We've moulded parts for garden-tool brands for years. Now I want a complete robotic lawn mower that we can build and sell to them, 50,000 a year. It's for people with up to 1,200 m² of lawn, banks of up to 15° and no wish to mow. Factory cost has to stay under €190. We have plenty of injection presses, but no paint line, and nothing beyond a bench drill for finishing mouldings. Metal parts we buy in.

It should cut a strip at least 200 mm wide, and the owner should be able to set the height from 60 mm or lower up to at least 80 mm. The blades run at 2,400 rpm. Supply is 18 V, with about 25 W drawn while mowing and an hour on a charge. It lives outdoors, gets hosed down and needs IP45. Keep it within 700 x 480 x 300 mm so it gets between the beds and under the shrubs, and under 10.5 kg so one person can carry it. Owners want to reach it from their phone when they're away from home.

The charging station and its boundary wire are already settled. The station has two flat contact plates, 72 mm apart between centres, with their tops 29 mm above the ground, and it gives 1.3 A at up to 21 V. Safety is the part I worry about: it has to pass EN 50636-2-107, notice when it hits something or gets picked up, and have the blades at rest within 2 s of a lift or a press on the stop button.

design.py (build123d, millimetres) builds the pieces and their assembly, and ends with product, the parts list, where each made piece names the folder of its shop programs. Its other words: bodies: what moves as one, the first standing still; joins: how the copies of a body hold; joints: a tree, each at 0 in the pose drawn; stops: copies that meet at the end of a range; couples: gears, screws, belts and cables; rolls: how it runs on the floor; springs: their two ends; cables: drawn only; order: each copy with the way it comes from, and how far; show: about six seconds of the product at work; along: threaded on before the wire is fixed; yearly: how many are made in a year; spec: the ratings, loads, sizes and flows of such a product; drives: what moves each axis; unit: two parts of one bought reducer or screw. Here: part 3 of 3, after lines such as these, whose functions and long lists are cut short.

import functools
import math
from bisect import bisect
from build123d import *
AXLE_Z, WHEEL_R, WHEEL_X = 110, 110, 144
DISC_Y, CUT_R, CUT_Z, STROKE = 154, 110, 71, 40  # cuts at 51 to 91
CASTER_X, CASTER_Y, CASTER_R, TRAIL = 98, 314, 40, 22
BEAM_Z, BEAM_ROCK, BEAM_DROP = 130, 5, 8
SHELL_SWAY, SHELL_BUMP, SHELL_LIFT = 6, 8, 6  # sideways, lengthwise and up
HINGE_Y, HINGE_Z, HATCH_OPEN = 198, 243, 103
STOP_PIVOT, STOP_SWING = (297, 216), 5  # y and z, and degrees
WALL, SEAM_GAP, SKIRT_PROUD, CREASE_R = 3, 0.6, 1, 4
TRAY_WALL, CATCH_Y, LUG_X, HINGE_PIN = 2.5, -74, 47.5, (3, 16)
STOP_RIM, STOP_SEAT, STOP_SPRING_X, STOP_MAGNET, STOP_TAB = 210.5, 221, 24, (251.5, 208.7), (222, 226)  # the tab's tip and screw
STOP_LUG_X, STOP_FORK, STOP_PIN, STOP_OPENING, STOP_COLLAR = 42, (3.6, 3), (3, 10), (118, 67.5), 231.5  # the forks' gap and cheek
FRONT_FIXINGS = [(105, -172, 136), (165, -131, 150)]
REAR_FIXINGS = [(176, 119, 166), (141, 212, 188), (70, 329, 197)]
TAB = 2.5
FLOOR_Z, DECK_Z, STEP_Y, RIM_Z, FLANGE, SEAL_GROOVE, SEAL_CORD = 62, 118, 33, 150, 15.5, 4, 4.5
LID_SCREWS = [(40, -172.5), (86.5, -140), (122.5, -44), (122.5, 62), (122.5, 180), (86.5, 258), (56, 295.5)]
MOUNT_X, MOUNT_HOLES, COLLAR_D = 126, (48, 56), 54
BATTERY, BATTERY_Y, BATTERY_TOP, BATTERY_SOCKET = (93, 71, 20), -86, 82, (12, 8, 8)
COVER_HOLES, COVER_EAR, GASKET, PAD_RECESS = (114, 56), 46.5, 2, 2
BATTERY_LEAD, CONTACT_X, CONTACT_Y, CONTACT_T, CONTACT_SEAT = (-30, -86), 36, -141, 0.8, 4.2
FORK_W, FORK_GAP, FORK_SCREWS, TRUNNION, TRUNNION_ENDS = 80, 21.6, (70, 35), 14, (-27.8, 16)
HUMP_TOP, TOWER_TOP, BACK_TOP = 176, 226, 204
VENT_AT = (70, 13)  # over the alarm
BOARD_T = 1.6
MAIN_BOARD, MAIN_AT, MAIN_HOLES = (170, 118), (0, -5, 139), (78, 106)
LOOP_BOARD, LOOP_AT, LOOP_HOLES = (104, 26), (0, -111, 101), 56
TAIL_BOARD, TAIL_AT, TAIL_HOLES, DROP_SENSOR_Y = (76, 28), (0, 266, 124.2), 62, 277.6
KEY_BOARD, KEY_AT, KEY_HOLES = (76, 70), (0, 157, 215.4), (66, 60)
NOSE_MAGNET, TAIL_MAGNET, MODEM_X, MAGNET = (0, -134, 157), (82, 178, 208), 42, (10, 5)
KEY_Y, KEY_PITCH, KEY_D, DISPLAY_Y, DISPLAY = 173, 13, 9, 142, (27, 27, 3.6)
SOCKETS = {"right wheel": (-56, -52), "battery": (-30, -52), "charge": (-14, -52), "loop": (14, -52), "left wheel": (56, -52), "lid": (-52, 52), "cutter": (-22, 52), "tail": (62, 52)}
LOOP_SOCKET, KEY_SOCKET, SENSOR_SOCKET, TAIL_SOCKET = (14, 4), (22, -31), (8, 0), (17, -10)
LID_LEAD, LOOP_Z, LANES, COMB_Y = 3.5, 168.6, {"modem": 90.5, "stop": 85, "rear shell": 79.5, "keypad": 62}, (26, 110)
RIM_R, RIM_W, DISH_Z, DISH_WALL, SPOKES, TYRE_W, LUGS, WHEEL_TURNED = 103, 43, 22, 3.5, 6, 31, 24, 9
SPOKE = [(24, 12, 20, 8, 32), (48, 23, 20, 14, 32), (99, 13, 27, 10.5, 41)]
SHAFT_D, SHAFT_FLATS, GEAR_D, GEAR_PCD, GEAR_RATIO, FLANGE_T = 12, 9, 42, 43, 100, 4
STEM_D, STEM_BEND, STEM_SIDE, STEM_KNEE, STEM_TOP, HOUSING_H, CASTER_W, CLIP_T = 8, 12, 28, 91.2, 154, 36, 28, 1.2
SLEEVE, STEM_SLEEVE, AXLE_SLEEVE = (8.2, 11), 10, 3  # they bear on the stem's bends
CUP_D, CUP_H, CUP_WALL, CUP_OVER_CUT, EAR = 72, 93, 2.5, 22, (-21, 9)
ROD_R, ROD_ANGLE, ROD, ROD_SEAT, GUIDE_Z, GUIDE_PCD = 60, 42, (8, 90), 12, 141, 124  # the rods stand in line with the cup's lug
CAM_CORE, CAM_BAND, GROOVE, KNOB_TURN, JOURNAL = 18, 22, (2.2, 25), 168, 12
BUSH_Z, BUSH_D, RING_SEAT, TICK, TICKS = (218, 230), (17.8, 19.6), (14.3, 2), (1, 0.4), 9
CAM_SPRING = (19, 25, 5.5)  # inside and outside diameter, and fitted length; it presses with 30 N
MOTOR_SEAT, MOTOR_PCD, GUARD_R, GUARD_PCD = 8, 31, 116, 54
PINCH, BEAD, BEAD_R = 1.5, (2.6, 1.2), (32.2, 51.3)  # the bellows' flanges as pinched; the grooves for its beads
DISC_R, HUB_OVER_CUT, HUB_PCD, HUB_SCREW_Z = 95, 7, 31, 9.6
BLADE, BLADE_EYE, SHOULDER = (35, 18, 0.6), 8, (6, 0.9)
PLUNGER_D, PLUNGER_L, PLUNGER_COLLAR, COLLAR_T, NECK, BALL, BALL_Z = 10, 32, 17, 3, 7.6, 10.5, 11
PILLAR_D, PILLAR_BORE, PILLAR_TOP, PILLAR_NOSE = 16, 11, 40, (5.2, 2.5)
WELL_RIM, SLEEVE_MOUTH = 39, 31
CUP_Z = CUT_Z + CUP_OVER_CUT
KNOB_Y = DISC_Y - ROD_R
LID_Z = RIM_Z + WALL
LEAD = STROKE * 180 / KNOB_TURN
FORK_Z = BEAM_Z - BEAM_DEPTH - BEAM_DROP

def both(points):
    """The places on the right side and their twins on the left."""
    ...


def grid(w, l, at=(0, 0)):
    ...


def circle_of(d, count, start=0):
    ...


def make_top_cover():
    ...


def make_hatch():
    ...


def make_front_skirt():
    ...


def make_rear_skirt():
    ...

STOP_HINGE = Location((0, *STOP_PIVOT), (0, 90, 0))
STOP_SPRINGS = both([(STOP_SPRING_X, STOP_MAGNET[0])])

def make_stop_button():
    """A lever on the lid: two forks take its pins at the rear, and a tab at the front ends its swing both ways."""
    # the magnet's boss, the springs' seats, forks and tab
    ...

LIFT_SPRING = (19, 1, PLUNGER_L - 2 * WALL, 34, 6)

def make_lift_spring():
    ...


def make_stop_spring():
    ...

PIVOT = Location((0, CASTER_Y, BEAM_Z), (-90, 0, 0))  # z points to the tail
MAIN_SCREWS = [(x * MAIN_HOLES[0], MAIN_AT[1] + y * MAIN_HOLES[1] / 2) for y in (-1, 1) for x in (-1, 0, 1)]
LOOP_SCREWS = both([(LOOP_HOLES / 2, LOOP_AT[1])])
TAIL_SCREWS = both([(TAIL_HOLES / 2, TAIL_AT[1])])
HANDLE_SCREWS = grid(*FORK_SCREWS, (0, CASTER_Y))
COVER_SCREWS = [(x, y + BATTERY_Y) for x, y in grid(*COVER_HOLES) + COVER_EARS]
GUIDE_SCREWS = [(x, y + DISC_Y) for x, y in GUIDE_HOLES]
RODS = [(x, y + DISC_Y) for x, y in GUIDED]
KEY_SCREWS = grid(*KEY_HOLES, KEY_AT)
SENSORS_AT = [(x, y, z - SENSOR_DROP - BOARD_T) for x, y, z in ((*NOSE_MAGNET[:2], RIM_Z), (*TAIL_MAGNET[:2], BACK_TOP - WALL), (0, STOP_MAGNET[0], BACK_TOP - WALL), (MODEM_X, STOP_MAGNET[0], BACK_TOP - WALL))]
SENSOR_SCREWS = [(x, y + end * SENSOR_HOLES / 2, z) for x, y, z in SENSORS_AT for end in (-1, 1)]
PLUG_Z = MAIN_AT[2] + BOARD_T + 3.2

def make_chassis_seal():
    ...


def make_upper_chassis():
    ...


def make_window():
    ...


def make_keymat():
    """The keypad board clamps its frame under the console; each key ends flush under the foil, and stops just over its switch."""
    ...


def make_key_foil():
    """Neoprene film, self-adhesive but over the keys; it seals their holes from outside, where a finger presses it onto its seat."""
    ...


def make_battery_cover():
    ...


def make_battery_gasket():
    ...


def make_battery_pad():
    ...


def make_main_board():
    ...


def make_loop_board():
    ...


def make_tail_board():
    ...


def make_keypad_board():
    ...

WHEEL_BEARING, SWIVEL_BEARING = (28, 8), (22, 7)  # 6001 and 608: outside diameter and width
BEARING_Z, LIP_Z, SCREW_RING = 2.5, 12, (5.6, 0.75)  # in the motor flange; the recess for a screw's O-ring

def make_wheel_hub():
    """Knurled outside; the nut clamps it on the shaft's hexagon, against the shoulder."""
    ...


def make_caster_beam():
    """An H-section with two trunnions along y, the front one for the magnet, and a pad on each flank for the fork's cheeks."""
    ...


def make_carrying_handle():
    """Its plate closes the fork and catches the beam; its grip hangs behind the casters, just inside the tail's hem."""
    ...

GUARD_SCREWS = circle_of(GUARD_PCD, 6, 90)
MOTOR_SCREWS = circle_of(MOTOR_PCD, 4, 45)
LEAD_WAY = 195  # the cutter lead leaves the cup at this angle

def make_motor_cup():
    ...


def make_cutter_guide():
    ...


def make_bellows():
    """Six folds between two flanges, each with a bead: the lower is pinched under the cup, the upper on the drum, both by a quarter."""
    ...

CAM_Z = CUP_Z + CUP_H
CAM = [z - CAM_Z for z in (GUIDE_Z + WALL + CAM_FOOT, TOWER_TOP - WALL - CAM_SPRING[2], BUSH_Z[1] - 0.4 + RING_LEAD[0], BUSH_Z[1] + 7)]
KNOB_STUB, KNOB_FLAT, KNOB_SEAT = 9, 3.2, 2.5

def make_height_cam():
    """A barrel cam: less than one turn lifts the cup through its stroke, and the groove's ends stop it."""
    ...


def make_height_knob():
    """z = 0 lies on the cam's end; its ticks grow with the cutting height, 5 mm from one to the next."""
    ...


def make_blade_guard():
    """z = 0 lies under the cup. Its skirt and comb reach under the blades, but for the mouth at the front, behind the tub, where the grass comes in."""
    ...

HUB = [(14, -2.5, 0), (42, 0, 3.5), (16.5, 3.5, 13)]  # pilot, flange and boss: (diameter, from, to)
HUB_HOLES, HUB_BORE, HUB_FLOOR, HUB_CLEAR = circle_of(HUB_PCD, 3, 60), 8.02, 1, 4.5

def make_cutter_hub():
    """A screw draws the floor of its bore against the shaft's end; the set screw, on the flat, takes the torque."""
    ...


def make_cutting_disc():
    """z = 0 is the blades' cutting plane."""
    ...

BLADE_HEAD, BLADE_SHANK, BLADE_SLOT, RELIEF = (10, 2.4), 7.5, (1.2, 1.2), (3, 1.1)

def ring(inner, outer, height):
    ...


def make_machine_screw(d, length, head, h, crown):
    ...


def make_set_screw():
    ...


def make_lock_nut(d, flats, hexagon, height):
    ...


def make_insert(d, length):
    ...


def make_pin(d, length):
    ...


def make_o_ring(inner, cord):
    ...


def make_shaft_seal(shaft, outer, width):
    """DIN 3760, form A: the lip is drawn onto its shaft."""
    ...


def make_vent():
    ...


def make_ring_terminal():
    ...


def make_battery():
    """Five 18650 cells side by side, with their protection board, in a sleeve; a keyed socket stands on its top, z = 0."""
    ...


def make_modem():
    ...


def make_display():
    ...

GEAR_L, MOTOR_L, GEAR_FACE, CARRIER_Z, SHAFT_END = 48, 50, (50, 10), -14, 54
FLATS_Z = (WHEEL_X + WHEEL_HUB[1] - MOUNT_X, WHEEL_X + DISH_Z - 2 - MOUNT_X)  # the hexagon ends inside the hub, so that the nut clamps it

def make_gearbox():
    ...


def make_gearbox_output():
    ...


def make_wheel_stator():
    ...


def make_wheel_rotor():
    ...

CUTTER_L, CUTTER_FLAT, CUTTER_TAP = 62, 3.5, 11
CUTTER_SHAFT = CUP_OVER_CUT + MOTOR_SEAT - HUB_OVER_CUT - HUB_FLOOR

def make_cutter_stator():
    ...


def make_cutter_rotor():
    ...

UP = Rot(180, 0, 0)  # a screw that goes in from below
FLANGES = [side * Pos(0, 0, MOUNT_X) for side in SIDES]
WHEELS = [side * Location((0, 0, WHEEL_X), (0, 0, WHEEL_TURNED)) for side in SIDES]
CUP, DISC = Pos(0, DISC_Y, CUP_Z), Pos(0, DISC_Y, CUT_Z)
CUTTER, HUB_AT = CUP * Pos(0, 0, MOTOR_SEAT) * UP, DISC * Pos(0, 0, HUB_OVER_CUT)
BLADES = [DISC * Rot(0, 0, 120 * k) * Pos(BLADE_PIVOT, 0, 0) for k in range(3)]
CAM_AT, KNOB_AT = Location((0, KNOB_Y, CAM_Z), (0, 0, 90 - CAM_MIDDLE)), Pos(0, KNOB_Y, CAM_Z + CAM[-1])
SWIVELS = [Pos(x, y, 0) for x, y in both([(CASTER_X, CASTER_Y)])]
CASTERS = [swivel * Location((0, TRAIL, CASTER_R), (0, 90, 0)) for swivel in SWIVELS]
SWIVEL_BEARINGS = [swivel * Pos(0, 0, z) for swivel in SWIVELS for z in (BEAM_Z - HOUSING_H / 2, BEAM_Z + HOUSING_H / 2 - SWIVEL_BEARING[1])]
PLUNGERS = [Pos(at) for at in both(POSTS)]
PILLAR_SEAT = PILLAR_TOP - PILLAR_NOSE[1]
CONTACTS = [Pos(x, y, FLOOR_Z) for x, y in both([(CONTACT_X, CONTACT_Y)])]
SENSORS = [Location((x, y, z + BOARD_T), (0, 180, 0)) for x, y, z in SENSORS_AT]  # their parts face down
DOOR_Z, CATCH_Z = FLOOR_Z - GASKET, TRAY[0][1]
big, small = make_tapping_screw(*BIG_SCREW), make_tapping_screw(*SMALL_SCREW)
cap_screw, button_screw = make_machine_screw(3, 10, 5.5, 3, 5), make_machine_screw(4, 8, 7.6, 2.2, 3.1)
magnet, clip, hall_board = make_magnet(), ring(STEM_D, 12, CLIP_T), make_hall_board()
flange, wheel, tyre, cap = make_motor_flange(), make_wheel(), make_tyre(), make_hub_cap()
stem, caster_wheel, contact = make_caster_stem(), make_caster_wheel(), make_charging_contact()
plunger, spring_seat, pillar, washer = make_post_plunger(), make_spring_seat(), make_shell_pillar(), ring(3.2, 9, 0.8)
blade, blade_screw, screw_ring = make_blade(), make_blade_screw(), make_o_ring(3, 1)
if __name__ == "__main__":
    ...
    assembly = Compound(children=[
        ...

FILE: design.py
        Pos(0, 0, RIM_Z - SEAL_GROOVE + SEAL_CORD / 2) * make_chassis_seal(),  # Chassis seal-1
        Location() * make_upper_chassis(),  # Upper chassis-1
        *[Pos(x, y, LID_Z) * big for x, y in both(LID_SCREWS)],  # Chassis screw
        Pos(*VENT_AT, HUMP_TOP) * make_vent(),  # Vent-1
        # battery and charging contacts
        Pos(0, BATTERY_Y, BATTERY_TOP) * make_battery(),  # Battery-1
        Pos(0, BATTERY_Y, DOOR_Z - PAD_RECESS) * make_battery_pad(),  # Battery pad-1
        Pos(0, BATTERY_Y, DOOR_Z) * make_battery_gasket(),  # Battery gasket-1
        Pos(0, BATTERY_Y, DOOR_Z) * make_battery_cover(),  # Battery cover-1
        *[Pos(x, y, DOOR_Z - WALL) * UP * big for x, y in COVER_SCREWS],  # Battery cover screw
        *[at * contact for at in CONTACTS],  # Charging contact
        *[at * Pos(0, 0, 0.6) * make_o_ring(4, 1.5) for at in CONTACTS],  # Contact O-ring
        *[at * Pos(0, 0, -CONTACT_T) * UP * make_machine_screw(4, 12, 8, 3.1, 4.9) for at in CONTACTS],  # Contact screw
        *[at * Location((0, 0, CONTACT_SEAT), (0, 0, way)) * make_ring_terminal() for at, way in zip(CONTACTS, (0, 180))],  # Ring terminal
        *[at * Pos(0, 0, CONTACT_SEAT + 0.8) * ring(4.3, 9, 0.5) for at in CONTACTS],  # Contact wave washer
        *[at * Pos(0, 0, CONTACT_SEAT + 1.3) * make_lock_nut(4, 7, 3.2, 5) for at in CONTACTS],  # Contact nut
        # boards
        Pos(MAIN_AT) * make_main_board(),  # Main board-1
        *[Pos(x, y, MAIN_AT[2] + BOARD_T) * small for x, y in MAIN_SCREWS],  # Main board screw
        Pos(LOOP_AT) * make_loop_board(),  # Loop board-1
        *[Pos(x, y, LOOP_AT[2] + BOARD_T) * small for x, y in LOOP_SCREWS],  # Loop board screw
        Pos(TAIL_AT) * make_tail_board(),  # Tail board-1
        *[Pos(x, y, TAIL_AT[2] + BOARD_T) * small for x, y in TAIL_SCREWS],  # Tail board screw
        *[at * hall_board for at in SENSORS[:3]],  # Hall board
        SENSORS[3] * make_modem(),  # Modem-1
        *[Pos(at) * UP * small for at in SENSOR_SCREWS],  # Sensor screw
        Pos(KEY_AT) * make_keypad_board(),  # Keypad board-1
        Pos(0, DISPLAY_Y, KEY_AT[2] + BOARD_T) * make_display(),  # Display-1
        Pos(0, KEY_Y, KEY_AT[2] + BOARD_T) * make_keymat(),  # Keymat-1
        Pos(0, KEY_Y, TOWER_TOP) * make_key_foil(),  # Key foil-1
        Pos(0, DISPLAY_Y, TOWER_TOP - 1.5) * make_window(),  # Window-1
        *[Pos(x, y, KEY_AT[2]) * UP * small for x, y in KEY_SCREWS],  # Keypad screw
        # wheel drives
        *[at * flange for at in FLANGES],  # Motor flange
        *[at * Pos(0, 0, 0.6) * make_o_ring(56, 2) for at in FLANGES],  # Flange O-ring
        *[at * Pos(x, y, FLANGE_T) * big for at in FLANGES for x, y in grid(*MOUNT_HOLES)],  # Flange screw
        *[at * make_gearbox() for at in FLANGES],  # Wheel gearbox
        *[at * Rot(0, 0, WHEEL_TURNED) * make_gearbox_output() for at in FLANGES],  # Wheel gearbox output
        *[at * Pos(0, 0, -GEAR_L) * make_wheel_stator() for at in FLANGES],  # Wheel motor stator
        *[at * Pos(0, 0, -GEAR_L) * make_wheel_rotor() for at in FLANGES],  # Wheel motor rotor
        *[at * Pos(x, y, FLANGE_T) * cap_screw for at in FLANGES for x, y in circle_of(GEAR_PCD, 4)],  # Gearbox screw, thread lock
        *[at * Pos(x, y, SCREW_RING[1] / 2) * screw_ring for at in FLANGES for x, y in circle_of(GEAR_PCD, 4)],  # Gearbox O-ring
        *[at * Pos(0, 0, BEARING_Z) * ring(17.1, *WHEEL_BEARING) for at in FLANGES],  # Wheel bearing outer ring
        *[at * Pos(0, 0, BEARING_Z) * ring(SHAFT_D, 17.1, WHEEL_BEARING[1]) for at in FLANGES],  # Wheel bearing inner ring
        *[at * Pos(0, 0, LIP_Z) * make_shaft_seal(SHAFT_D, 22, 5) for at in FLANGES],  # Wheel shaft seal
        *[at * wheel for at in WHEELS],  # Drive wheel
        *[at * make_wheel_hub() for at in WHEELS],  # Wheel hub
        *[at * tyre for at in WHEELS],  # Tyre
        *[at * Pos(0, 0, DISH_Z) * ring(8.4, 16, 1.6) for at in WHEELS],  # Wheel washer
        *[at * Pos(0, 0, DISH_Z + 1.6) * make_lock_nut(8, 13, 6.8, 9.2) for at in WHEELS],  # Wheel nut
        *[at * Pos(0, 0, SPOKE[0][4]) * cap for at in WHEELS],  # Hub cap
        # casters
        Pos(0, CASTER_Y, BEAM_Z) * make_caster_beam(),  # Caster beam-1
        PIVOT * Pos(0, 0, TRUNNION_ENDS[0]) * magnet,  # Beam magnet-1
        Location() * make_carrying_handle(),  # Carrying handle-1
        *[Pos(x, y, FORK_Z - WALL) * UP * big for x, y in HANDLE_SCREWS],  # Handle screw
        *[at * ring(12.5, *SWIVEL_BEARING) for at in SWIVEL_BEARINGS],  # Swivel bearing 2RS outer ring
        *[at * ring(STEM_D, 12.5, SWIVEL_BEARING[1]) for at in SWIVEL_BEARINGS],  # Swivel bearing 2RS inner ring
        *[at * Pos(0, 0, SWIVEL_BEARING[1]) * ring(*SLEEVE, HOUSING_H - 2 * SWIVEL_BEARING[1]) for at in SWIVEL_BEARINGS[::2]],  # Bearing spacer
        *[at * stem for at in SWIVELS],  # Caster stem
        *[at * Pos(0, 0, BEAM_Z - HOUSING_H / 2 - STEM_SLEEVE) * ring(*SLEEVE, STEM_SLEEVE) for at in SWIVELS],  # Stem sleeve
        *[at * Pos(0, 0, BEAM_Z + HOUSING_H / 2) * clip for at in SWIVELS],  # Stem clip
        *[at * Pos(0, 0, CASTER_W / 2 + 0.2) * ring(*SLEEVE, AXLE_SLEEVE) for at in CASTERS],  # Axle sleeve
        *[at * caster_wheel for at in CASTERS],  # Caster wheel
        *[at * Pos(0, 0, -CASTER_W / 2 - 0.3 - CLIP_T) * clip for at in CASTERS],  # Axle clip
        # height unit
        Pos(0, DISC_Y, GUIDE_Z) * make_cutter_guide(),  # Cutter guide-1
        *[Pos(x, y, GUIDE_Z + WALL) * big for x, y in GUIDE_SCREWS],  # Guide screw
        *[Pos(x, y, GUIDE_Z + WALL - ROD_SEAT) * make_pin(*ROD) for x, y in RODS],  # Guide rod
        CAM_AT * make_height_cam(),  # Height cam-1
        CAM_AT * Pos(0, 0, CAM[1]) * ring(*CAM_SPRING),  # Cam spring-1
        Pos(0, KNOB_Y, BUSH_Z[1] - RING_SEAT[1] + 0.8) * make_o_ring(11.5, 1.5),  # Cam O-ring-1
        KNOB_AT * make_height_knob(),  # Height knob-1
        KNOB_AT * Pos(0, 0, KNOB_SEAT) * small,  # Knob screw-1
        CUP * make_motor_cup(),  # Motor cup-1
        CUP * Pos(0, 0, -PINCH) * make_bellows(),  # Bellows-1
        CUP * make_blade_guard(),  # Blade guard-1
        *[CUP * Pos(x, y, -PINCH - 2.5) * UP * big for x, y in GUARD_SCREWS],  # Guard screw
        # cutter
        CUTTER * make_cutter_stator(),  # Cutter motor stator-1
        CUTTER * make_cutter_rotor(),  # Cutter motor rotor-1
        CUTTER * Pos(0, 0, MOTOR_SEAT - 6.5) * make_shaft_seal(8, 16, 5),  # Cutter shaft seal-1
        *[CUP * Pos(x, y) * UP * make_machine_screw(3, 12, 5.5, 3, 5) for x, y in MOTOR_SCREWS],  # Cutter motor screw, thread lock
        *[CUP * Pos(x, y, MOTOR_SEAT - SCREW_RING[1] / 2) * screw_ring for x, y in MOTOR_SCREWS],  # Cutter motor O-ring
        HUB_AT * make_cutter_hub(),  # Cutter hub-1
        HUB_AT * Location((CUTTER_FLAT + 6, 0, HUB_SCREW_Z), (0, 90, 0)) * make_set_screw(),  # Hub set screw, thread lock-1
        HUB_AT * Pos(0, 0, HUB[0][1]) * UP * make_machine_screw(4, 12, 7.6, 2.2, 3.1),  # Hub screw, thread lock-1
        DISC * make_cutting_disc(),  # Cutting disc-1
        *[HUB_AT * Pos(x, y, -WALL) * UP * button_screw for x, y in HUB_HOLES],  # Disc screw, thread lock
        *[at * Pos(0, 0, SHOULDER[1]) * UP * make_insert(4, 8) for at in BLADES],  # Blade insert
        *[at * blade for at in BLADES],  # Blade
        *[at * blade_screw for at in BLADES],  # Blade screw, thread lock
        # shell posts
        *[at * plunger for at in PLUNGERS],  # Post plunger
        *[at * Pos(0, 0, -PLUNGER_L) * make_lift_spring() for at in PLUNGERS],  # Lift spring
        *[at * Pos(0, 0, -PLUNGER_L) * spring_seat for at in PLUNGERS],  # Spring seat
        *[at * Pos(0, 0, -PLUNGER_L - 2) * UP * small for at in PLUNGERS],  # Seat screw
        *[at * Pos(0, 0, BALL_Z) * pillar for at in PLUNGERS],  # Shell pillar
        *[at * Pos(0, 0, PILLAR_SEAT) * UP * washer for at in PLUNGERS],  # Pillar washer
        *[at * Pos(0, 0, PILLAR_SEAT - 0.8) * UP * small for at in PLUNGERS],  # Pillar screw
        # shell
        Location() * make_top_cover(),  # Top cover-1
        Location() * make_front_skirt(),  # Front skirt-1
        Location() * make_rear_skirt(),  # Rear skirt-1
        *[Pos(x, y, z - TAB) * UP * big for x, y, z in both(FRONT_FIXINGS) + both(REAR_FIXINGS)],  # Skirt screw
        *[Pos(at) * magnet for at in (NOSE_MAGNET, TAIL_MAGNET, (0, CATCH_Y, CATCH_Z - TRAY_WALL - MAGNET[1]))],  # Shell magnet
        Location() * make_hatch(),  # Hatch-1
        *[Location((side * (LUG_X - 1), HINGE_Y, HINGE_Z), (0, side * 90, 0)) * make_pin(*HINGE_PIN) for side in (-1, 1)],  # Hinge pin
        Pos(0, CATCH_Y, CATCH_Z) * magnet,  # Hatch magnet-1
        # stop button
        Location() * make_stop_button(),  # Stop button-1
        Pos(0, *STOP_MAGNET) * magnet,  # Stop magnet-1
        *[Pos(x, 0, 0) * STOP_HINGE * Pos(0, 0, -STOP_PIN[1] / 2) * make_pin(*STOP_PIN) for x in (-STOP_LUG_X, STOP_LUG_X)],  # Stop pin
        *[Pos(x, y, BACK_TOP) * make_stop_spring() for x, y in STOP_SPRINGS],  # Stop spring
        Pos(0, STOP_TAB[1], STOP_RIM + WALL) * washer,  # Stop washer-1
        Pos(0, STOP_TAB[1], STOP_RIM + WALL + 0.8) * small,  # Stop screw-1
    ])


# ------------------------------------------------------------------ product
def made(folder, material, finish, **more):
    return {"folder": folder, "material": material, "finish": finish, **more}

def copies(name, *numbers):
    """copies("Blade", 3) are all three, copies("Blade", 2, 3) the second to the third."""
    return [f"{name}-{k}" for k in range(numbers[0] if len(numbers) > 1 else 1, numbers[-1] + 1)]


def thread(male, d, pitch, start, end):
    return {"male": male, "d": d, "pitch": pitch, "from": list(start), "to": list(end)}


def point(place, z=0):
    return list((place * Pos(0, 0, z)).position)


def joint(name, kind, on, at, axis, **more):
    return {"name": name, "type": kind, "on": on, "moves": name, "at": list(at), "axis": axis, **more}


def put(names, way=None, travel=20):
    step = {"put": [names] if isinstance(names, str) else names}
    return {**step, "from": way, "travel": travel} if way else step


X, Y, Z, LESS_X, LESS_Y, DOWN = [1, 0, 0], [0, 1, 0], [0, 0, 1], [-1, 0, 0], [0, -1, 0], [0, 0, -1]
HANDS = [(1, "right", LESS_X, X), (2, "left", X, LESS_X)]  # number, name, outward, inward
GLOSS, MATT, BLACK, GREY = "#141416 gloss plastic", "#323231 matt plastic", "black plastic", "#525556 plastic"
GEARMOTOR = "brushless motor 42 mm, 18 V 15 W 3300 rpm, with three-stage planetary gearbox 100:1 and Hall encoder"
CUTTER_MOTOR = "brushless motor 42 mm, 18 V 30 W 2400 rpm 0.12 N m, two ball bearings, Hall encoder"
BIG, SMALL = {"bought": "TAPPING 3.9x13"}, {"bought": "TAPPING 2.9x9.5"}
CLIP = {"bought": "push-on retaining clip for an 8 mm shaft", "material": "stainless steel 304", "finish": "stainless steel", "grams": 0.5}

PIECES = {
    "Top cover": made("top_cover", "ASA", GLOSS),
    "Hatch": made("hatch", "ASA", GLOSS),
    "Front skirt": made("front_skirt", "ASA", MATT),
    "Rear skirt": made("rear_skirt", "ASA", MATT),
    "Stop button": made("stop_button", "ASA", "#f0602d plastic"),
    "Post plunger": made("post_plunger", "acetal (POM)", BLACK),
    "Spring seat": made("spring_seat", "acetal (POM)", BLACK),
    "Shell pillar": made("shell_pillar", "rubber EPDM", "black rubber"),
    "Lift spring": made("lift_spring", "stainless steel 304", "stainless steel"),
    "Stop spring": made("stop_spring", "stainless steel 304", "stainless steel"),
    "Lower chassis": made("lower_chassis", "PP-GF30", BLACK),
    "Chassis seal": made("chassis_seal", "foam", "white foam"),
    "Upper chassis": made("upper_chassis", "ASA", "#2c2d2f plastic"),
    "Window": made("window", "PC", "clear"),
    "Keymat": made("keymat", "rubber EPDM", "light grey rubber"),
    "Key foil": made("key_foil", "rubber CR", "light grey rubber"),
    "Battery cover": made("battery_cover", "PA6-GF30", BLACK),
    "Battery gasket": made("battery_gasket", "foam", "dark grey foam"),
    "Battery pad": made("battery_pad", "foam", "dark grey foam"),
    "Charging contact": made("charging_contact", "phosphor bronze", "nickel"),
    "Main board": made("main_board", "FR4", "green"),
    "Loop board": made("loop_board", "FR4", "green"),
    "Tail board": made("tail_board", "FR4", "green"),
    "Keypad board": made("keypad_board", "FR4", "green"),
    "Hall board": made("hall_board", "FR4", "green"),
    "Motor flange": made("motor_flange", "PA6-GF30", BLACK),
    "Drive wheel": made("wheel", "PP-GF30", GREY),
    "Wheel hub": made("wheel_hub", "stainless steel 303", "stainless steel"),
    "Tyre": made("tyre", "TPE", "black rubber"),
    "Hub cap": made("hub_cap", "PP", BLACK),
    "Caster beam": made("caster_beam", "PA6-GF30", BLACK),
    "Carrying handle": made("carrying_handle", "PP-GF30", BLACK),
    "Caster stem": made("caster_stem", "stainless steel 304", "stainless steel"),
    "Caster wheel": made("caster_wheel", "acetal (POM)", BLACK),
    "Cutter guide": made("cutter_guide", "PA6-GF30", BLACK),
    "Height cam": made("height_cam", "acetal (POM)", BLACK),
    "Height knob": made("height_knob", "PA6-GF30", "#f0602d plastic"),
    "Motor cup": made("motor_cup", "PA6-GF30", BLACK),
    "Bellows": made("bellows", "rubber EPDM", "black rubber"),
    "Blade guard": made("blade_guard", "PP-GF30", BLACK),
    "Cutter hub": made("cutter_hub", "aluminium A380", "aluminium"),
    "Cutting disc": made("cutting_disc", "PA6-GF30", GREY),
    "Blade": made("blade", "stainless steel 420", "steel"),
    "Blade screw, thread lock": made("blade_screw", "stainless steel 304", "stainless steel", threads=[thread(True, 4, 0.7, (0, 0, SHOULDER[1] + RELIEF[1]), (0, 0, SHOULDER[1] + BLADE_SHANK))]),
    "Wheel gearbox": {"bought": GEARMOTOR, "material": "steel", "finish": "steel", "grams": 300,
                      "threads": [thread(False, 3, 0.5, (x, y, 0), (x, y, -8)) for x, y in circle_of(GEAR_PCD, 4)]},
    "Wheel gearbox output": {"bought": GEARMOTOR, "material": "stainless steel 420", "finish": "steel", "grams": 210,
                             "threads": [thread(True, 8, 1.25, (0, 0, FLATS_Z[1]), (0, 0, SHAFT_END))]},
    "Wheel motor stator": {"bought": GEARMOTOR, "material": "steel", "finish": "black paint", "grams": 230},
    "Wheel motor rotor": {"bought": GEARMOTOR, "material": "steel", "finish": "steel", "grams": 90},
    "Cutter motor stator": {"bought": CUTTER_MOTOR, "material": "steel", "finish": "black paint", "grams": 330,
                            "threads": [thread(False, 3, 0.5, (x, y, 0), (x, y, -6)) for x, y in MOTOR_SCREWS]},
    "Cutter motor rotor": {"bought": CUTTER_MOTOR, "material": "stainless steel 420", "finish": "steel", "grams": 140,
                           "threads": [thread(False, 4, 0.7, (0, 0, CUTTER_SHAFT), (0, 0, CUTTER_SHAFT - CUTTER_TAP))]},
    "Battery": {"bought": "lithium-ion battery pack 18 V 2 Ah, 5 cells 18650, with protection board and thermistor", "material": "PVC", "finish": "blue plastic", "grams": 270},
    "Modem": {"bought": "4G LTE Cat-M1 and Bluetooth modem module 5 V 2 W with antenna", "material": "FR4", "finish": "green", "grams": 9},
    "Display": {"bought": "OLED display module 0.96 inch, 128 x 64, 3.3 V", "material": "glass", "finish": "black plastic", "grams": 4},
    "Vent": {"bought": "push-in pressure vent 8 mm with PTFE membrane", "material": "silicone", "finish": "black rubber", "grams": 1},
    "Ring terminal": {"bought": "crimp ring terminal M4", "material": "copper", "finish": "tin", "grams": 1},
    "Wheel shaft seal": {"bought": "shaft seal DIN 3760 A 12x22x5", "material": "rubber NBR", "finish": "black rubber", "grams": 3},
    "Cutter shaft seal": {"bought": "shaft seal DIN 3760 A 8x16x5", "material": "rubber NBR", "finish": "black rubber", "grams": 2},
    **{f"{name} washer": {"bought": "large washer 3.2 x 9 x 0.8", "material": "stainless steel 304", "finish": "stainless steel", "grams": 0.4} for name in ("Stop", "Pillar")},
    "Contact screw": {"bought": "self-sealing pan head screw M4x12 with an O-ring in its head", "material": "stainless steel 304", "finish": "stainless steel", "grams": 2,
                      "threads": [thread(True, 4, 0.7, (0, 0, 0), (0, 0, -12))]},
    "Cam spring": {"bought": "crest-to-crest wave spring 25 x 19 with shim ends, free length 11, 5.5 N/mm", "material": "stainless steel 304", "finish": "stainless steel", "grams": 2},
    "Hinge pin": {"bought": "coiled spring pin ISO 8751 3x16", "material": "stainless steel 304", "finish": "stainless steel", "grams": 0.5},
    "Stop pin": {"bought": "coiled spring pin ISO 8751 3x10", "material": "stainless steel 304", "finish": "stainless steel", "grams": 0.3},
    **{name: {"bought": f"spacer sleeve {SLEEVE[0]} x {SLEEVE[1]} x {length}", "material": "stainless steel 304", "finish": "stainless steel", "grams": round(length / 3)}
       for name, length in (("Bearing spacer", HOUSING_H - 2 * SWIVEL_BEARING[1]), ("Stem sleeve", STEM_SLEEVE), ("Axle sleeve", AXLE_SLEEVE))},
    "Stem clip": CLIP, "Axle clip": CLIP,
    **{f"{name} screw": BIG for name in ("Chassis", "Battery cover", "Flange", "Guide", "Guard", "Handle", "Skirt")},
    **{f"{name} screw": SMALL for name in ("Main board", "Loop board", "Tail board", "Sensor", "Keypad", "Knob", "Seat", "Pillar", "Stop")},
    **{f"{name} magnet": {"bought": "MAGNET 10x5"} for name in ("Shell", "Hatch", "Stop", "Beam")},
    **{f"{name} {race} ring": {"bought": f"BEARING {size}"} for name, size in (("Wheel bearing", 6001), ("Swivel bearing 2RS", 608)) for race in ("inner", "outer")},
    **{name: {"bought": size} for name, size in {
        "Contact wave washer": "DIN137 M4", "Contact nut": "ISO10511 M4", "Contact O-ring": "ORING 4x1.5", "Flange O-ring": "ORING 56x2",
        "Gearbox O-ring": "ORING 3x1", "Cutter motor O-ring": "ORING 3x1", "Gearbox screw, thread lock": "ISO4762 M3x10", "Wheel washer": "ISO7089 M8", "Wheel nut": "ISO7040 M8",
        "Guide rod": "ISO2338 8x90", "Cam O-ring": "ORING 11.5x1.5", "Cutter motor screw, thread lock": "ISO4762 M3x12",
        "Hub set screw, thread lock": "ISO4026 M4x6", "Disc screw, thread lock": "ISO7380 M4x8", "Hub screw, thread lock": "ISO7380 M4x12", "Blade insert": "INSERT M4x8"}.items()},
}

BODIES = {
    "chassis": ["Lower chassis-1"],
    "carrier": ["Motor cup-1", "Cutter motor stator-1", "Cutter shaft seal-1", "Blade guard-1", *copies("Guard screw", 6), *copies("Cutter motor screw, thread lock", 4), *copies("Cutter motor O-ring", 4)],
    "knob": ["Height cam-1", "Height knob-1", "Knob screw-1"],
    "disc": ["Cutter motor rotor-1", "Cutter hub-1", "Hub set screw, thread lock-1", "Hub screw, thread lock-1", "Cutting disc-1", *copies("Disc screw, thread lock", 3), *copies("Blade insert", 3), *copies("Blade screw, thread lock", 3)],
    **{f"blade {k}": [f"Blade-{k}"] for k in (1, 2, 3)},
    "beam": ["Caster beam-1", "Beam magnet-1", *copies("Swivel bearing 2RS outer ring", 4)],
    "lift": [copy for name in ("Post plunger", "Spring seat", "Seat screw") for copy in copies(name, 4)],
    "sway": copies("Shell pillar", 4),
    "shell": ["Top cover-1", "Front skirt-1", "Rear skirt-1", *copies("Skirt screw", 10), *copies("Shell magnet", 3), *copies("Pillar washer", 4), *copies("Pillar screw", 4)],
    "hatch": ["Hatch-1", "Hatch magnet-1", *copies("Hinge pin", 2)],
    "stop": ["Stop button-1", "Stop magnet-1", *copies("Stop pin", 2)],
}
JOINTS = [
    joint("knob", "hinge", "chassis", point(CAM_AT), Z, range=[-KNOB_TURN, KNOB_TURN], holds_by=["Height knob-1", "Upper chassis-1"]),
    joint("carrier", "slide", "chassis", (0, RODS[0][1], CAM_Z), Z, range=[-STROKE / 2, STROKE / 2]),
    joint("disc", "hinge", "carrier", point(CUTTER), Z),
    *[joint(f"blade {k + 1}", "hinge", "disc", point(at), Z) for k, at in enumerate(BLADES)],
    # The ground sets the beam through both casters, and holds it up in its fork; on a flat floor it rocks and drops only with the mower lifted
    joint("beam", "turn-slide", "chassis", point(PIVOT), DOWN, about=Y, range={"slide": [0, BEAM_DROP], "turn": [-BEAM_ROCK, BEAM_ROCK]}, lifted=True, holds_by="load"),
    joint("lift", "slide", "chassis", point(PLUNGERS[0]), Z, range=[0, SHELL_LIFT]),
    joint("sway", "slide", "lift", point(PLUNGERS[0], WELL_RIM), X, range=[-SHELL_SWAY, SHELL_SWAY]),
    joint("shell", "slide", "sway", point(PLUNGERS[0], WELL_RIM), Y, range=[-SHELL_BUMP, SHELL_BUMP]),
    # Two magnets keep the hatch shut, and its weight, past centre, keeps it open
    joint("hatch", "hinge", "shell", (0, HINGE_Y, HINGE_Z), LESS_X, range=[0, HATCH_OPEN], holds_by="hand"),
    joint("stop", "hinge", "chassis", (0, *STOP_PIVOT), X, range=[0, STOP_SWING]),
]
JOINS = [
    ["Window-1", "Upper chassis-1", "glue"], ["Key foil-1", "Upper chassis-1", "glue"], ["Vent-1", "Upper chassis-1", "press"], ["Display-1", "Keypad board-1", "solder"],
    ["Battery pad-1", "Battery cover-1", "glue"], ["Battery gasket-1", "Battery cover-1", "glue"],
    # The magnets are axial, and go in by their poles: those of shell, hatch and stop button north down, that of the beam north toward the nose
    ["Cutter shaft seal-1", "Motor cup-1", "press"], ["Hatch magnet-1", "Hatch-1", "glue"], ["Stop magnet-1", "Stop button-1", "glue"], ["Beam magnet-1", "Caster beam-1", "glue"],
    *[[copy, "Cutter guide-1", "press"] for copy in copies("Guide rod", 2)],
    # The inserts are set hot; they are drawn at their body, and their knurl, 0.3 a side more, melts into the boss
    *[[copy, "Cutting disc-1", "press"] for copy in copies("Blade insert", 3)],
    *[[copy, "Top cover-1", "glue"] for copy in copies("Shell magnet", 3)],
    *[[copy, "Hatch-1", "press"] for copy in copies("Hinge pin", 2)], *[[copy, "Stop button-1", "press"] for copy in copies("Stop pin", 2)],
    *[[copy, "Caster beam-1", "press"] for copy in copies("Swivel bearing 2RS outer ring", 4)],
]
for k, hand, out, inward in HANDS:
    pair = (2 * k - 1, 2 * k)
    BODIES[f"{hand} wheel"] = [f"{name}-{k}" for name in ("Wheel gearbox output", "Wheel bearing inner ring", "Drive wheel", "Wheel hub", "Tyre", "Wheel washer", "Wheel nut", "Hub cap")]
    BODIES[f"{hand} rotor"] = [f"Wheel motor rotor-{k}"]
    BODIES[f"{hand} swivel"] = [*(f"{name}-{k}" for name in ("Caster stem", "Bearing spacer", "Stem sleeve", "Stem clip", "Axle sleeve", "Axle clip")), *copies("Swivel bearing 2RS inner ring", *pair)]
    BODIES[f"{hand} caster"] = [f"Caster wheel-{k}"]
    JOINTS += [
        joint(f"{hand} wheel", "hinge", "chassis", point(FLANGES[k - 1]), X),
        joint(f"{hand} rotor", "hinge", "chassis", point(FLANGES[k - 1], -GEAR_L), X),
        joint(f"{hand} swivel", "hinge", "beam", point(SWIVELS[k - 1], BEAM_Z), Z),
        joint(f"{hand} caster", "hinge", f"{hand} swivel", point(CASTERS[k - 1]), X),
    ]
    JOINS += [
        [f"Drive wheel-{k}", f"Wheel hub-{k}", "overmould"], [f"Tyre-{k}", f"Drive wheel-{k}", "overmould"], [f"Hub cap-{k}", f"Drive wheel-{k}", "snap"],
        [f"Wheel bearing outer ring-{k}", f"Motor flange-{k}", "press"], [f"Wheel bearing inner ring-{k}", f"Wheel gearbox output-{k}", "press"],
        [f"Wheel shaft seal-{k}", f"Motor flange-{k}", "press"],
        [f"Stem clip-{k}", f"Caster stem-{k}", "clamp"], [f"Axle clip-{k}", f"Caster stem-{k}", "clamp"],
    ]

SPRINGS = [
    {"copy": "Bellows-1", "from": ["carrier", point(CUP, -PINCH)], "to": ["chassis", [0, DISC_Y, GUIDE_Z]]},
    {"copy": "Cam spring-1", "from": ["knob", point(CAM_AT, CAM[1])], "to": ["chassis", point(CAM_AT, CAM[1] + CAM_SPRING[2])]},
    *[{"copy": f"Lift spring-{k + 1}", "from": ["lift", point(at, -PLUNGER_L)], "to": ["chassis", point(at, LIFT_SPRING[2] - PLUNGER_L)]} for k, at in enumerate(PLUNGERS)],
    *[{"copy": f"Shell pillar-{k + 1}", "from": ["lift", point(at, BALL_Z)], "to": ["shell", point(at, PILLAR_TOP)]} for k, at in enumerate(PLUNGERS)],
    *[{"copy": f"Stop spring-{k + 1}", "from": ["chassis", [x, y, BACK_TOP]], "to": ["stop", [x, y, STOP_SEAT]]} for k, (x, y) in enumerate(STOP_SPRINGS)],
]


def wheel_drive(k, hand, out, inward):
    four = (4 * k - 3, 4 * k)
    return {"group": f"{hand} drive", "steps": [
        put(f"Motor flange-{k}"),
        put([f"Wheel bearing outer ring-{k}", f"Wheel bearing inner ring-{k}"], inward), put(copies("Gearbox O-ring", *four), inward),
        put([f"{name}-{k}" for name in ("Wheel gearbox", "Wheel gearbox output", "Wheel motor stator", "Wheel motor rotor")], inward, 65),
        put(copies("Gearbox screw, thread lock", *four), out), put(f"Wheel shaft seal-{k}", out, 50), put(f"Flange O-ring-{k}", inward, 105)]}


def caster(k, hand, out, inward):
    return {"group": f"{hand} caster", "steps": [
        put(f"Caster stem-{k}"), put(f"Axle sleeve-{k}", LESS_X, 40), put(f"Caster wheel-{k}", LESS_X, 40), put(f"Axle clip-{k}", LESS_X),
        put(f"Stem sleeve-{k}", Z, 60)]}


def swivel_bearings(*numbers):
    return [f"Swivel bearing 2RS {race} ring-{k}" for k in numbers for race in ("outer", "inner")]


ORDER = [
    put("Lower chassis-1"),
    put(copies("Contact O-ring", 2), DOWN), put(copies("Charging contact", 2), DOWN), put(copies("Contact screw", 2), DOWN),
    put(copies("Ring terminal", 2), Z, 90), put(copies("Contact wave washer", 2), Z, 90), put(copies("Contact nut", 2), Z, 90),
    # cutter and height unit
    put("Bellows-1", Z, 65),
    {"group": "guide", "steps": [put("Cutter guide-1"), put(copies("Guide rod", 2), Z)]},
    put("@guide", Z, 30), put(copies("Guide screw", 6), Z),
    {"group": "cutter", "steps": [
        put("Motor cup-1"), put("Cutter shaft seal-1", Z, 95), put(copies("Cutter motor O-ring", 4), Z, 95),
        put(["Cutter motor stator-1", "Cutter motor rotor-1"], Z, 115), put(copies("Cutter motor screw, thread lock", 4), DOWN),
        put("Cutter hub-1", DOWN), put("Hub screw, thread lock-1", DOWN), put("Hub set screw, thread lock-1", X), put("Height cam-1", LESS_Y), put("Cam spring-1", Z, 25)]},
    put("@cutter", Z, 150),
    # wheel drives and boards
    *[step for k, hand, out, inward in HANDS for step in (
        wheel_drive(k, hand, out, inward), put(f"@{hand} drive", out, 105), put(copies("Flange screw", 4 * k - 3, 4 * k), out))],
    put("Loop board-1", Z, 55), put(copies("Loop board screw", 2), Z, 60), put("Tail board-1", Z, 30), put(copies("Tail board screw", 2), Z, 35),
    put("Main board-1", Z), put(copies("Main board screw", 6), Z),
    # the upper chassis closes the housing
    {"group": "lid", "steps": [
        put("Upper chassis-1"), put("Window-1", Z), put("Key foil-1", Z), put("Vent-1", Z), put("Keymat-1", DOWN, 85),
        {"group": "keypad", "steps": [put("Keypad board-1"), put("Display-1", Z)]}, put("@keypad", DOWN, 80), put(copies("Keypad screw", 4), DOWN, 80),
        put([*copies("Hall board", 3), "Modem-1"], DOWN, 50), put(copies("Sensor screw", 8), DOWN, 60),
        put(copies("Post plunger", 4), Z, 75), put(copies("Lift spring", 4), DOWN, 40), put(copies("Spring seat", 4), DOWN), put(copies("Seat screw", 4), DOWN)]},
    put("Chassis seal-1", Z), put("@lid", Z, 120), put(copies("Chassis screw", 14), Z),
    put("Cam O-ring-1", Z), put("Height knob-1", Z), put("Knob screw-1", Z),
    put(copies("Stop spring", 2), Z), {"group": "stop", "steps": [put("Stop button-1"), put("Stop magnet-1", DOWN)]}, put("@stop", Z, 25),
    put("Stop pin-1", LESS_X, 12), put("Stop pin-2", X, 12), put("Stop washer-1", Z, 50), put("Stop screw-1", Z, 55),
    put("Battery-1", DOWN, 30),
    {"group": "door", "steps": [put("Battery cover-1"), put("Battery gasket-1", Z), put("Battery pad-1", Z)]},
    put("@door", DOWN), put(copies("Battery cover screw", 6), DOWN),
    # casters and wheels; a wheel is moulded onto its hub and a tyre onto its wheel, not slid on
    {"group": "beam", "steps": [
        put("Caster beam-1"), put("Beam magnet-1", LESS_Y), put(swivel_bearings(1, 3), DOWN), put(copies("Bearing spacer", 2), Z, 35), put(swivel_bearings(2, 4), Z),
        *[step for k, hand, out, inward in HANDS for step in (caster(k, hand, out, inward), put(f"@{hand} caster", DOWN, 50), put(f"Stem clip-{k}", Z))]]},
    put("@beam", DOWN, 50), put("Carrying handle-1", DOWN), put(copies("Handle screw", 4), DOWN),
    *[step for k, hand, out, inward in HANDS for step in (
        {"group": f"{hand} wheel", "steps": [put(f"Wheel hub-{k}"), put(f"Drive wheel-{k}", out, 35), put(f"Tyre-{k}", out, 45)]}, put(f"@{hand} wheel", out, 50),
        put(f"Wheel washer-{k}", out, 25), put(f"Wheel nut-{k}", out, 25), put(f"Hub cap-{k}", out, 25))],
    # the shell is built on its back, and pressed onto the four balls
    {"group": "shell", "steps": [
        put("Top cover-1"), put(copies("Shell magnet", 3), DOWN),
        {"group": "hatch", "steps": [put("Hatch-1"), put("Hatch magnet-1", DOWN)]}, put("@hatch", Z, 40),
        put("Hinge pin-1", X, 17), put("Hinge pin-2", LESS_X, 17),
        put(copies("Shell pillar", 4), DOWN), put(copies("Pillar washer", 4), DOWN, 40), put(copies("Pillar screw", 4), DOWN, 45),
        put("Front skirt-1", DOWN, 60), put("Rear skirt-1", DOWN, 80), put(copies("Skirt screw", 10), DOWN)]},
    put("@shell", Z, 240),
    # guard, disc and, last, the blades
    put("Blade guard-1", DOWN, 30), put(copies("Guard screw", 6), DOWN),
    {"group": "disc", "steps": [put("Cutting disc-1"), put(copies("Blade insert", 3), DOWN)]},
    put("@disc", DOWN, 30), put(copies("Disc screw, thread lock", 3), DOWN), put(copies("Blade", 3), DOWN), put(copies("Blade screw, thread lock", 3), DOWN),
]


def lead(d, finish, *corners, body="chassis"):
    """A cable along straight runs, bent at each corner to 3.5 diameters."""
    points = [Vector(p) for p in corners]
    ways = [(b - a).normalized() for a, b in zip(points, points[1:])]
    marks = [(points[0], ways[0])]
    for p, before, after in zip(points[1:], ways, ways[1:]):
        setback = 3.5 * d * math.tan(math.radians(before.get_angle(after)) / 2)
        marks += [(p - before * setback, before), (p + after * setback, after)]
    marks.append((points[-1], ways[-1]))
    return {"d": d, "finish": finish, "through": [[body, [round(v, 2) for v in p], [round(v, 3) for v in way]] for p, way in marks]}


def plugged(name, run, across=0):
    """From a socket at the main board's edge straight out to y = run."""
    x, y = SOCKETS[name]
    return (x + across, y + MAIN_AT[1], PLUG_Z), (x + across, run, PLUG_Z)


def sensor_lead(k):
    """Up into the socket under a sensor board or the modem."""
    x, y, z = SENSORS_AT[k]
    return (x - SENSOR_SOCKET[0], y, min(z - 18, 140)), (x - SENSOR_SOCKET[0], y, z - 2)


def lid_lead(k, *onward):
    """One of the five that share the lid's plug: it rises over the main board, and loops round it, so that the lid can be laid aside."""
    start, (x, y, z) = plugged("lid", 70, 5.5 * (k - 2))
    front = 5.5 * k - 45
    return lead(LID_LEAD, "grey rubber", start, (x, y, z), (x, y, LOOP_Z), (x, front, LOOP_Z), (onward[0][0], front, LOOP_Z), *onward)


def under_lid(name, end):
    """Through both combs, to y = end."""
    x = LANES[name]
    return (x, COMB_Y[0] + 12, LOOP_Z), (x, 72, PLUG_Z), (x, end, PLUG_Z)


TERMINAL_Z, NOTCH_Z, KEY_PLUG_Z = FLOOR_Z + CONTACT_SEAT + 1.8, CUP_Z + CUP_H - 5, KEY_AT[2] + 4
NOTCH_AT, CAN_AT = [(x, y + DISC_Y) for d in (CUP_D + 2, 10) for x, y in circle_of(d, 1, LEAD_WAY)]
CUTTER_LEAD = lead(4.5, "black rubber", *plugged("cutter", 70), (-62, 90, 158), (-63, 104, 166))
CUTTER_LEAD["through"] += lead(4.5, "black rubber", (*NOTCH_AT, NOTCH_Z), (*CAN_AT, NOTCH_Z), (*CAN_AT, CUP_Z + MOTOR_SEAT + CUTTER_L), body="carrier")["through"]

# Electrics.
# +18V: the battery (15 to 21 V, 5.5 A at the peak), by the battery lead, a 7.5 A fuse and a shunt; a monitor on the shunt reads its volts and amps, in and out.
# VM: +18V for the three drivers, by a switch that is on only while +3V3 is; switched off, the mower takes 0.15 mA.
# The station is a charger that gives 1.3 A up to 21 V, by the contacts, the charge leads, a diode and a switch; the controller opens the switch when the current has tapered.
# +5V, 1.5 A: a step-down converter on the main board, for the modem, the alarm and the motors' Hall encoders; the ON key (keypad lead) or the station starts it, and the controller holds it on.
# +3V3, 0.3 A: a regulator behind that, for the controller and for the loop, tail, keypad and Hall boards.
# Right wheel, left wheel and cutter motor: a three-phase driver each, whose shunt and comparator limit it to 1.5 A (wheels) and 2.45 A (cutter); one lead of eight cores carries the phases and the Hall encoder.
# Brakes: three transistors of their own short each motor's windings whenever its driver is reset; the disc stops in some 1.5 s, and on a slope the wheels only creep.
# Stop button: its magnet over a Hall board, both on the lid (stop lead), two channels. One goes to the controller; the other latches a comparator, which resets all drivers and brakes at once.
# Collision from any side, and lift by the shell: the shell's magnets over two Hall boards (nose and rear shell leads). Lift of the tail: the caster beam drops past the tail board (tail lead). Tilt: an accelerometer on the main board.
# Boundary wire: two pickup coils on the loop board (loop lead), and one on the tail board. Keys and display: keypad lead. 4G and Bluetooth: modem lead.
CABLES = [
    *[lead(4.5, "black rubber", *plugged(f"{hand} wheel", -90), (SOCKETS[f"{hand} wheel"][0], -90, AXLE_Z), (out[0] * 38, -40, AXLE_Z), (out[0] * 38, -GEAR_D / 2, AXLE_Z)) for k, hand, out, inward in HANDS],
    CUTTER_LEAD,
    # the battery lead's loop lets the pack come out to be unplugged
    lead(4, "red rubber", *plugged("battery", -75), (-23, -122, PLUG_Z), (-23, -122, 115), (*BATTERY_LEAD, 115), (*BATTERY_LEAD, BATTERY_TOP + BATTERY_SOCKET[2])),
    lead(2, "red rubber", *plugged("charge", -85, -1.25), (-14.5, CONTACT_Y, 120), (-14.5, CONTACT_Y, TERMINAL_Z), (14 - CONTACT_X, CONTACT_Y, TERMINAL_Z)),
    lead(2, "black rubber", *plugged("charge", -85, 1.25), (-11.5, CONTACT_Y, 114), (-11.5, CONTACT_Y, TERMINAL_Z), (CONTACT_X - 14, CONTACT_Y, TERMINAL_Z)),
    lead(3.5, "grey rubber", *plugged("loop", LOOP_AT[1] + LOOP_SOCKET[1]), (LOOP_SOCKET[0], LOOP_AT[1] + LOOP_SOCKET[1], LOOP_AT[2] + BOARD_T + 2)),
    lead(3.5, "grey rubber", *plugged("tail", 64), (70, 86, 132), (96, 112, 132), (96, 195, 132), (TAIL_SOCKET[0], 236, 132), (TAIL_SOCKET[0], TAIL_AT[1] + TAIL_SOCKET[1], TAIL_AT[2] + BOARD_T + 3.2)),
    lid_lead(0, (31, -82, PLUG_Z), (52, NOSE_MAGNET[1], 124), *sensor_lead(0)),
    lid_lead(1, *under_lid("modem", 205), *sensor_lead(3)),
    lid_lead(2, *under_lid("stop", 198), *sensor_lead(2)),
    lid_lead(3, *under_lid("rear shell", 140), *sensor_lead(1)),
    lid_lead(4, (LANES["keypad"], 84, LOOP_Z), (LANES["keypad"], 84, 205), (KEY_SOCKET[0], 88, KEY_PLUG_Z), (KEY_SOCKET[0], KEY_AT[1] + KEY_SOCKET[1], KEY_PLUG_Z)),
]

product = {
    "name": "Robotic lawn mower",
    "yearly": 50000,
    "pieces": PIECES,
    "bodies": BODIES,
    "joins": JOINS,
    "joints": JOINTS,
    "stops": [
        *[{"joint": "knob", "at": end * KNOB_TURN, "between": ["Height cam-1", "Motor cup-1"]} for end in (-1, 1)],
        *[{"joint": "beam.turn", "at": end * BEAM_ROCK, "between": ["Caster beam-1", "Lower chassis-1"]} for end in (-1, 1)],
        {"joint": "beam.slide", "at": 0, "between": ["Caster beam-1", "Lower chassis-1"]},
        {"joint": "beam.slide", "at": BEAM_DROP, "between": ["Caster beam-1", "Carrying handle-1"]},
        {"joint": "lift", "at": 0, "between": ["Post plunger-1", "Upper chassis-1"]},
        {"joint": "lift", "at": SHELL_LIFT, "between": ["Spring seat-1", "Upper chassis-1"]},
        *[{"joint": name, "at": end * travel, "between": ["Top cover-1", "Upper chassis-1"]} for name, travel in (("sway", SHELL_SWAY), ("shell", SHELL_BUMP)) for end in (-1, 1)],
        *[{"joint": "hatch", "at": angle, "between": ["Hatch-1", "Top cover-1"]} for angle in (0, HATCH_OPEN)],
        {"joint": "stop", "at": 0, "between": ["Stop button-1", "Stop washer-1"]},
        {"joint": "stop", "at": STOP_SWING, "between": ["Stop button-1", "Upper chassis-1"]},
    ],
    "couples": [
        {"follows": "carrier", "drive": "knob", "ratio": -LEAD / 360, "between": ["Motor cup-1", "Height cam-1"]},
        *[{"follows": f"{hand} rotor", "drive": f"{hand} wheel", "ratio": GEAR_RATIO, "between": [f"Wheel motor rotor-{k}", f"Wheel gearbox output-{k}"], "unit": True} for k, hand, *ways in HANDS],
    ],
    "springs": SPRINGS,
    "rolls": {"along": LESS_Y, "wheels": [[f"{hand} {name}", f"{piece}-{k}"] for name, piece in (("wheel", "Tyre"), ("caster", "Caster wheel")) for k, hand, *ways in HANDS]},
    "drives": [
        *[{"joint": f"{hand} wheel", "by": [f"Wheel motor stator-{k}", f"Wheel motor rotor-{k}"], "rated": 2.2, "peak": 4.5, "speed": 198} for k, hand, *ways in HANDS],
        {"joint": "disc", "by": ["Cutter motor stator-1", "Cutter motor rotor-1"], "rated": 0.1, "peak": 0.15, "speed": 14400},
    ],
    "cables": CABLES,
    "order": ORDER,
    "show": [
        {"move": {"hatch": 90}, "seconds": 0.8},
        {"move": {"knob": 120}, "seconds": 1},
        {"move": {"hatch": 0}, "seconds": 0.6},
        {"move": {"roll": 600, "disc": 3600}, "seconds": 2.4, "steady": True},
        {"move": {"shell": SHELL_BUMP, "roll": 610, "disc": 3960}, "seconds": 0.3},
        {"move": {"shell": 0, "roll": 350, "disc": 5760, "right swivel": 180, "left swivel": 180}, "seconds": 1.3},
        {"move": {"stop": STOP_SWING, "disc": 6120}, "seconds": 0.4},
    ],
    "spec": {"size": [600, 440, 260], "grams": 9400, "volts": 18, "watts": 25, "ip": 45, "run_hours": 1, "use": "outdoor", "rpm": 2400},
}
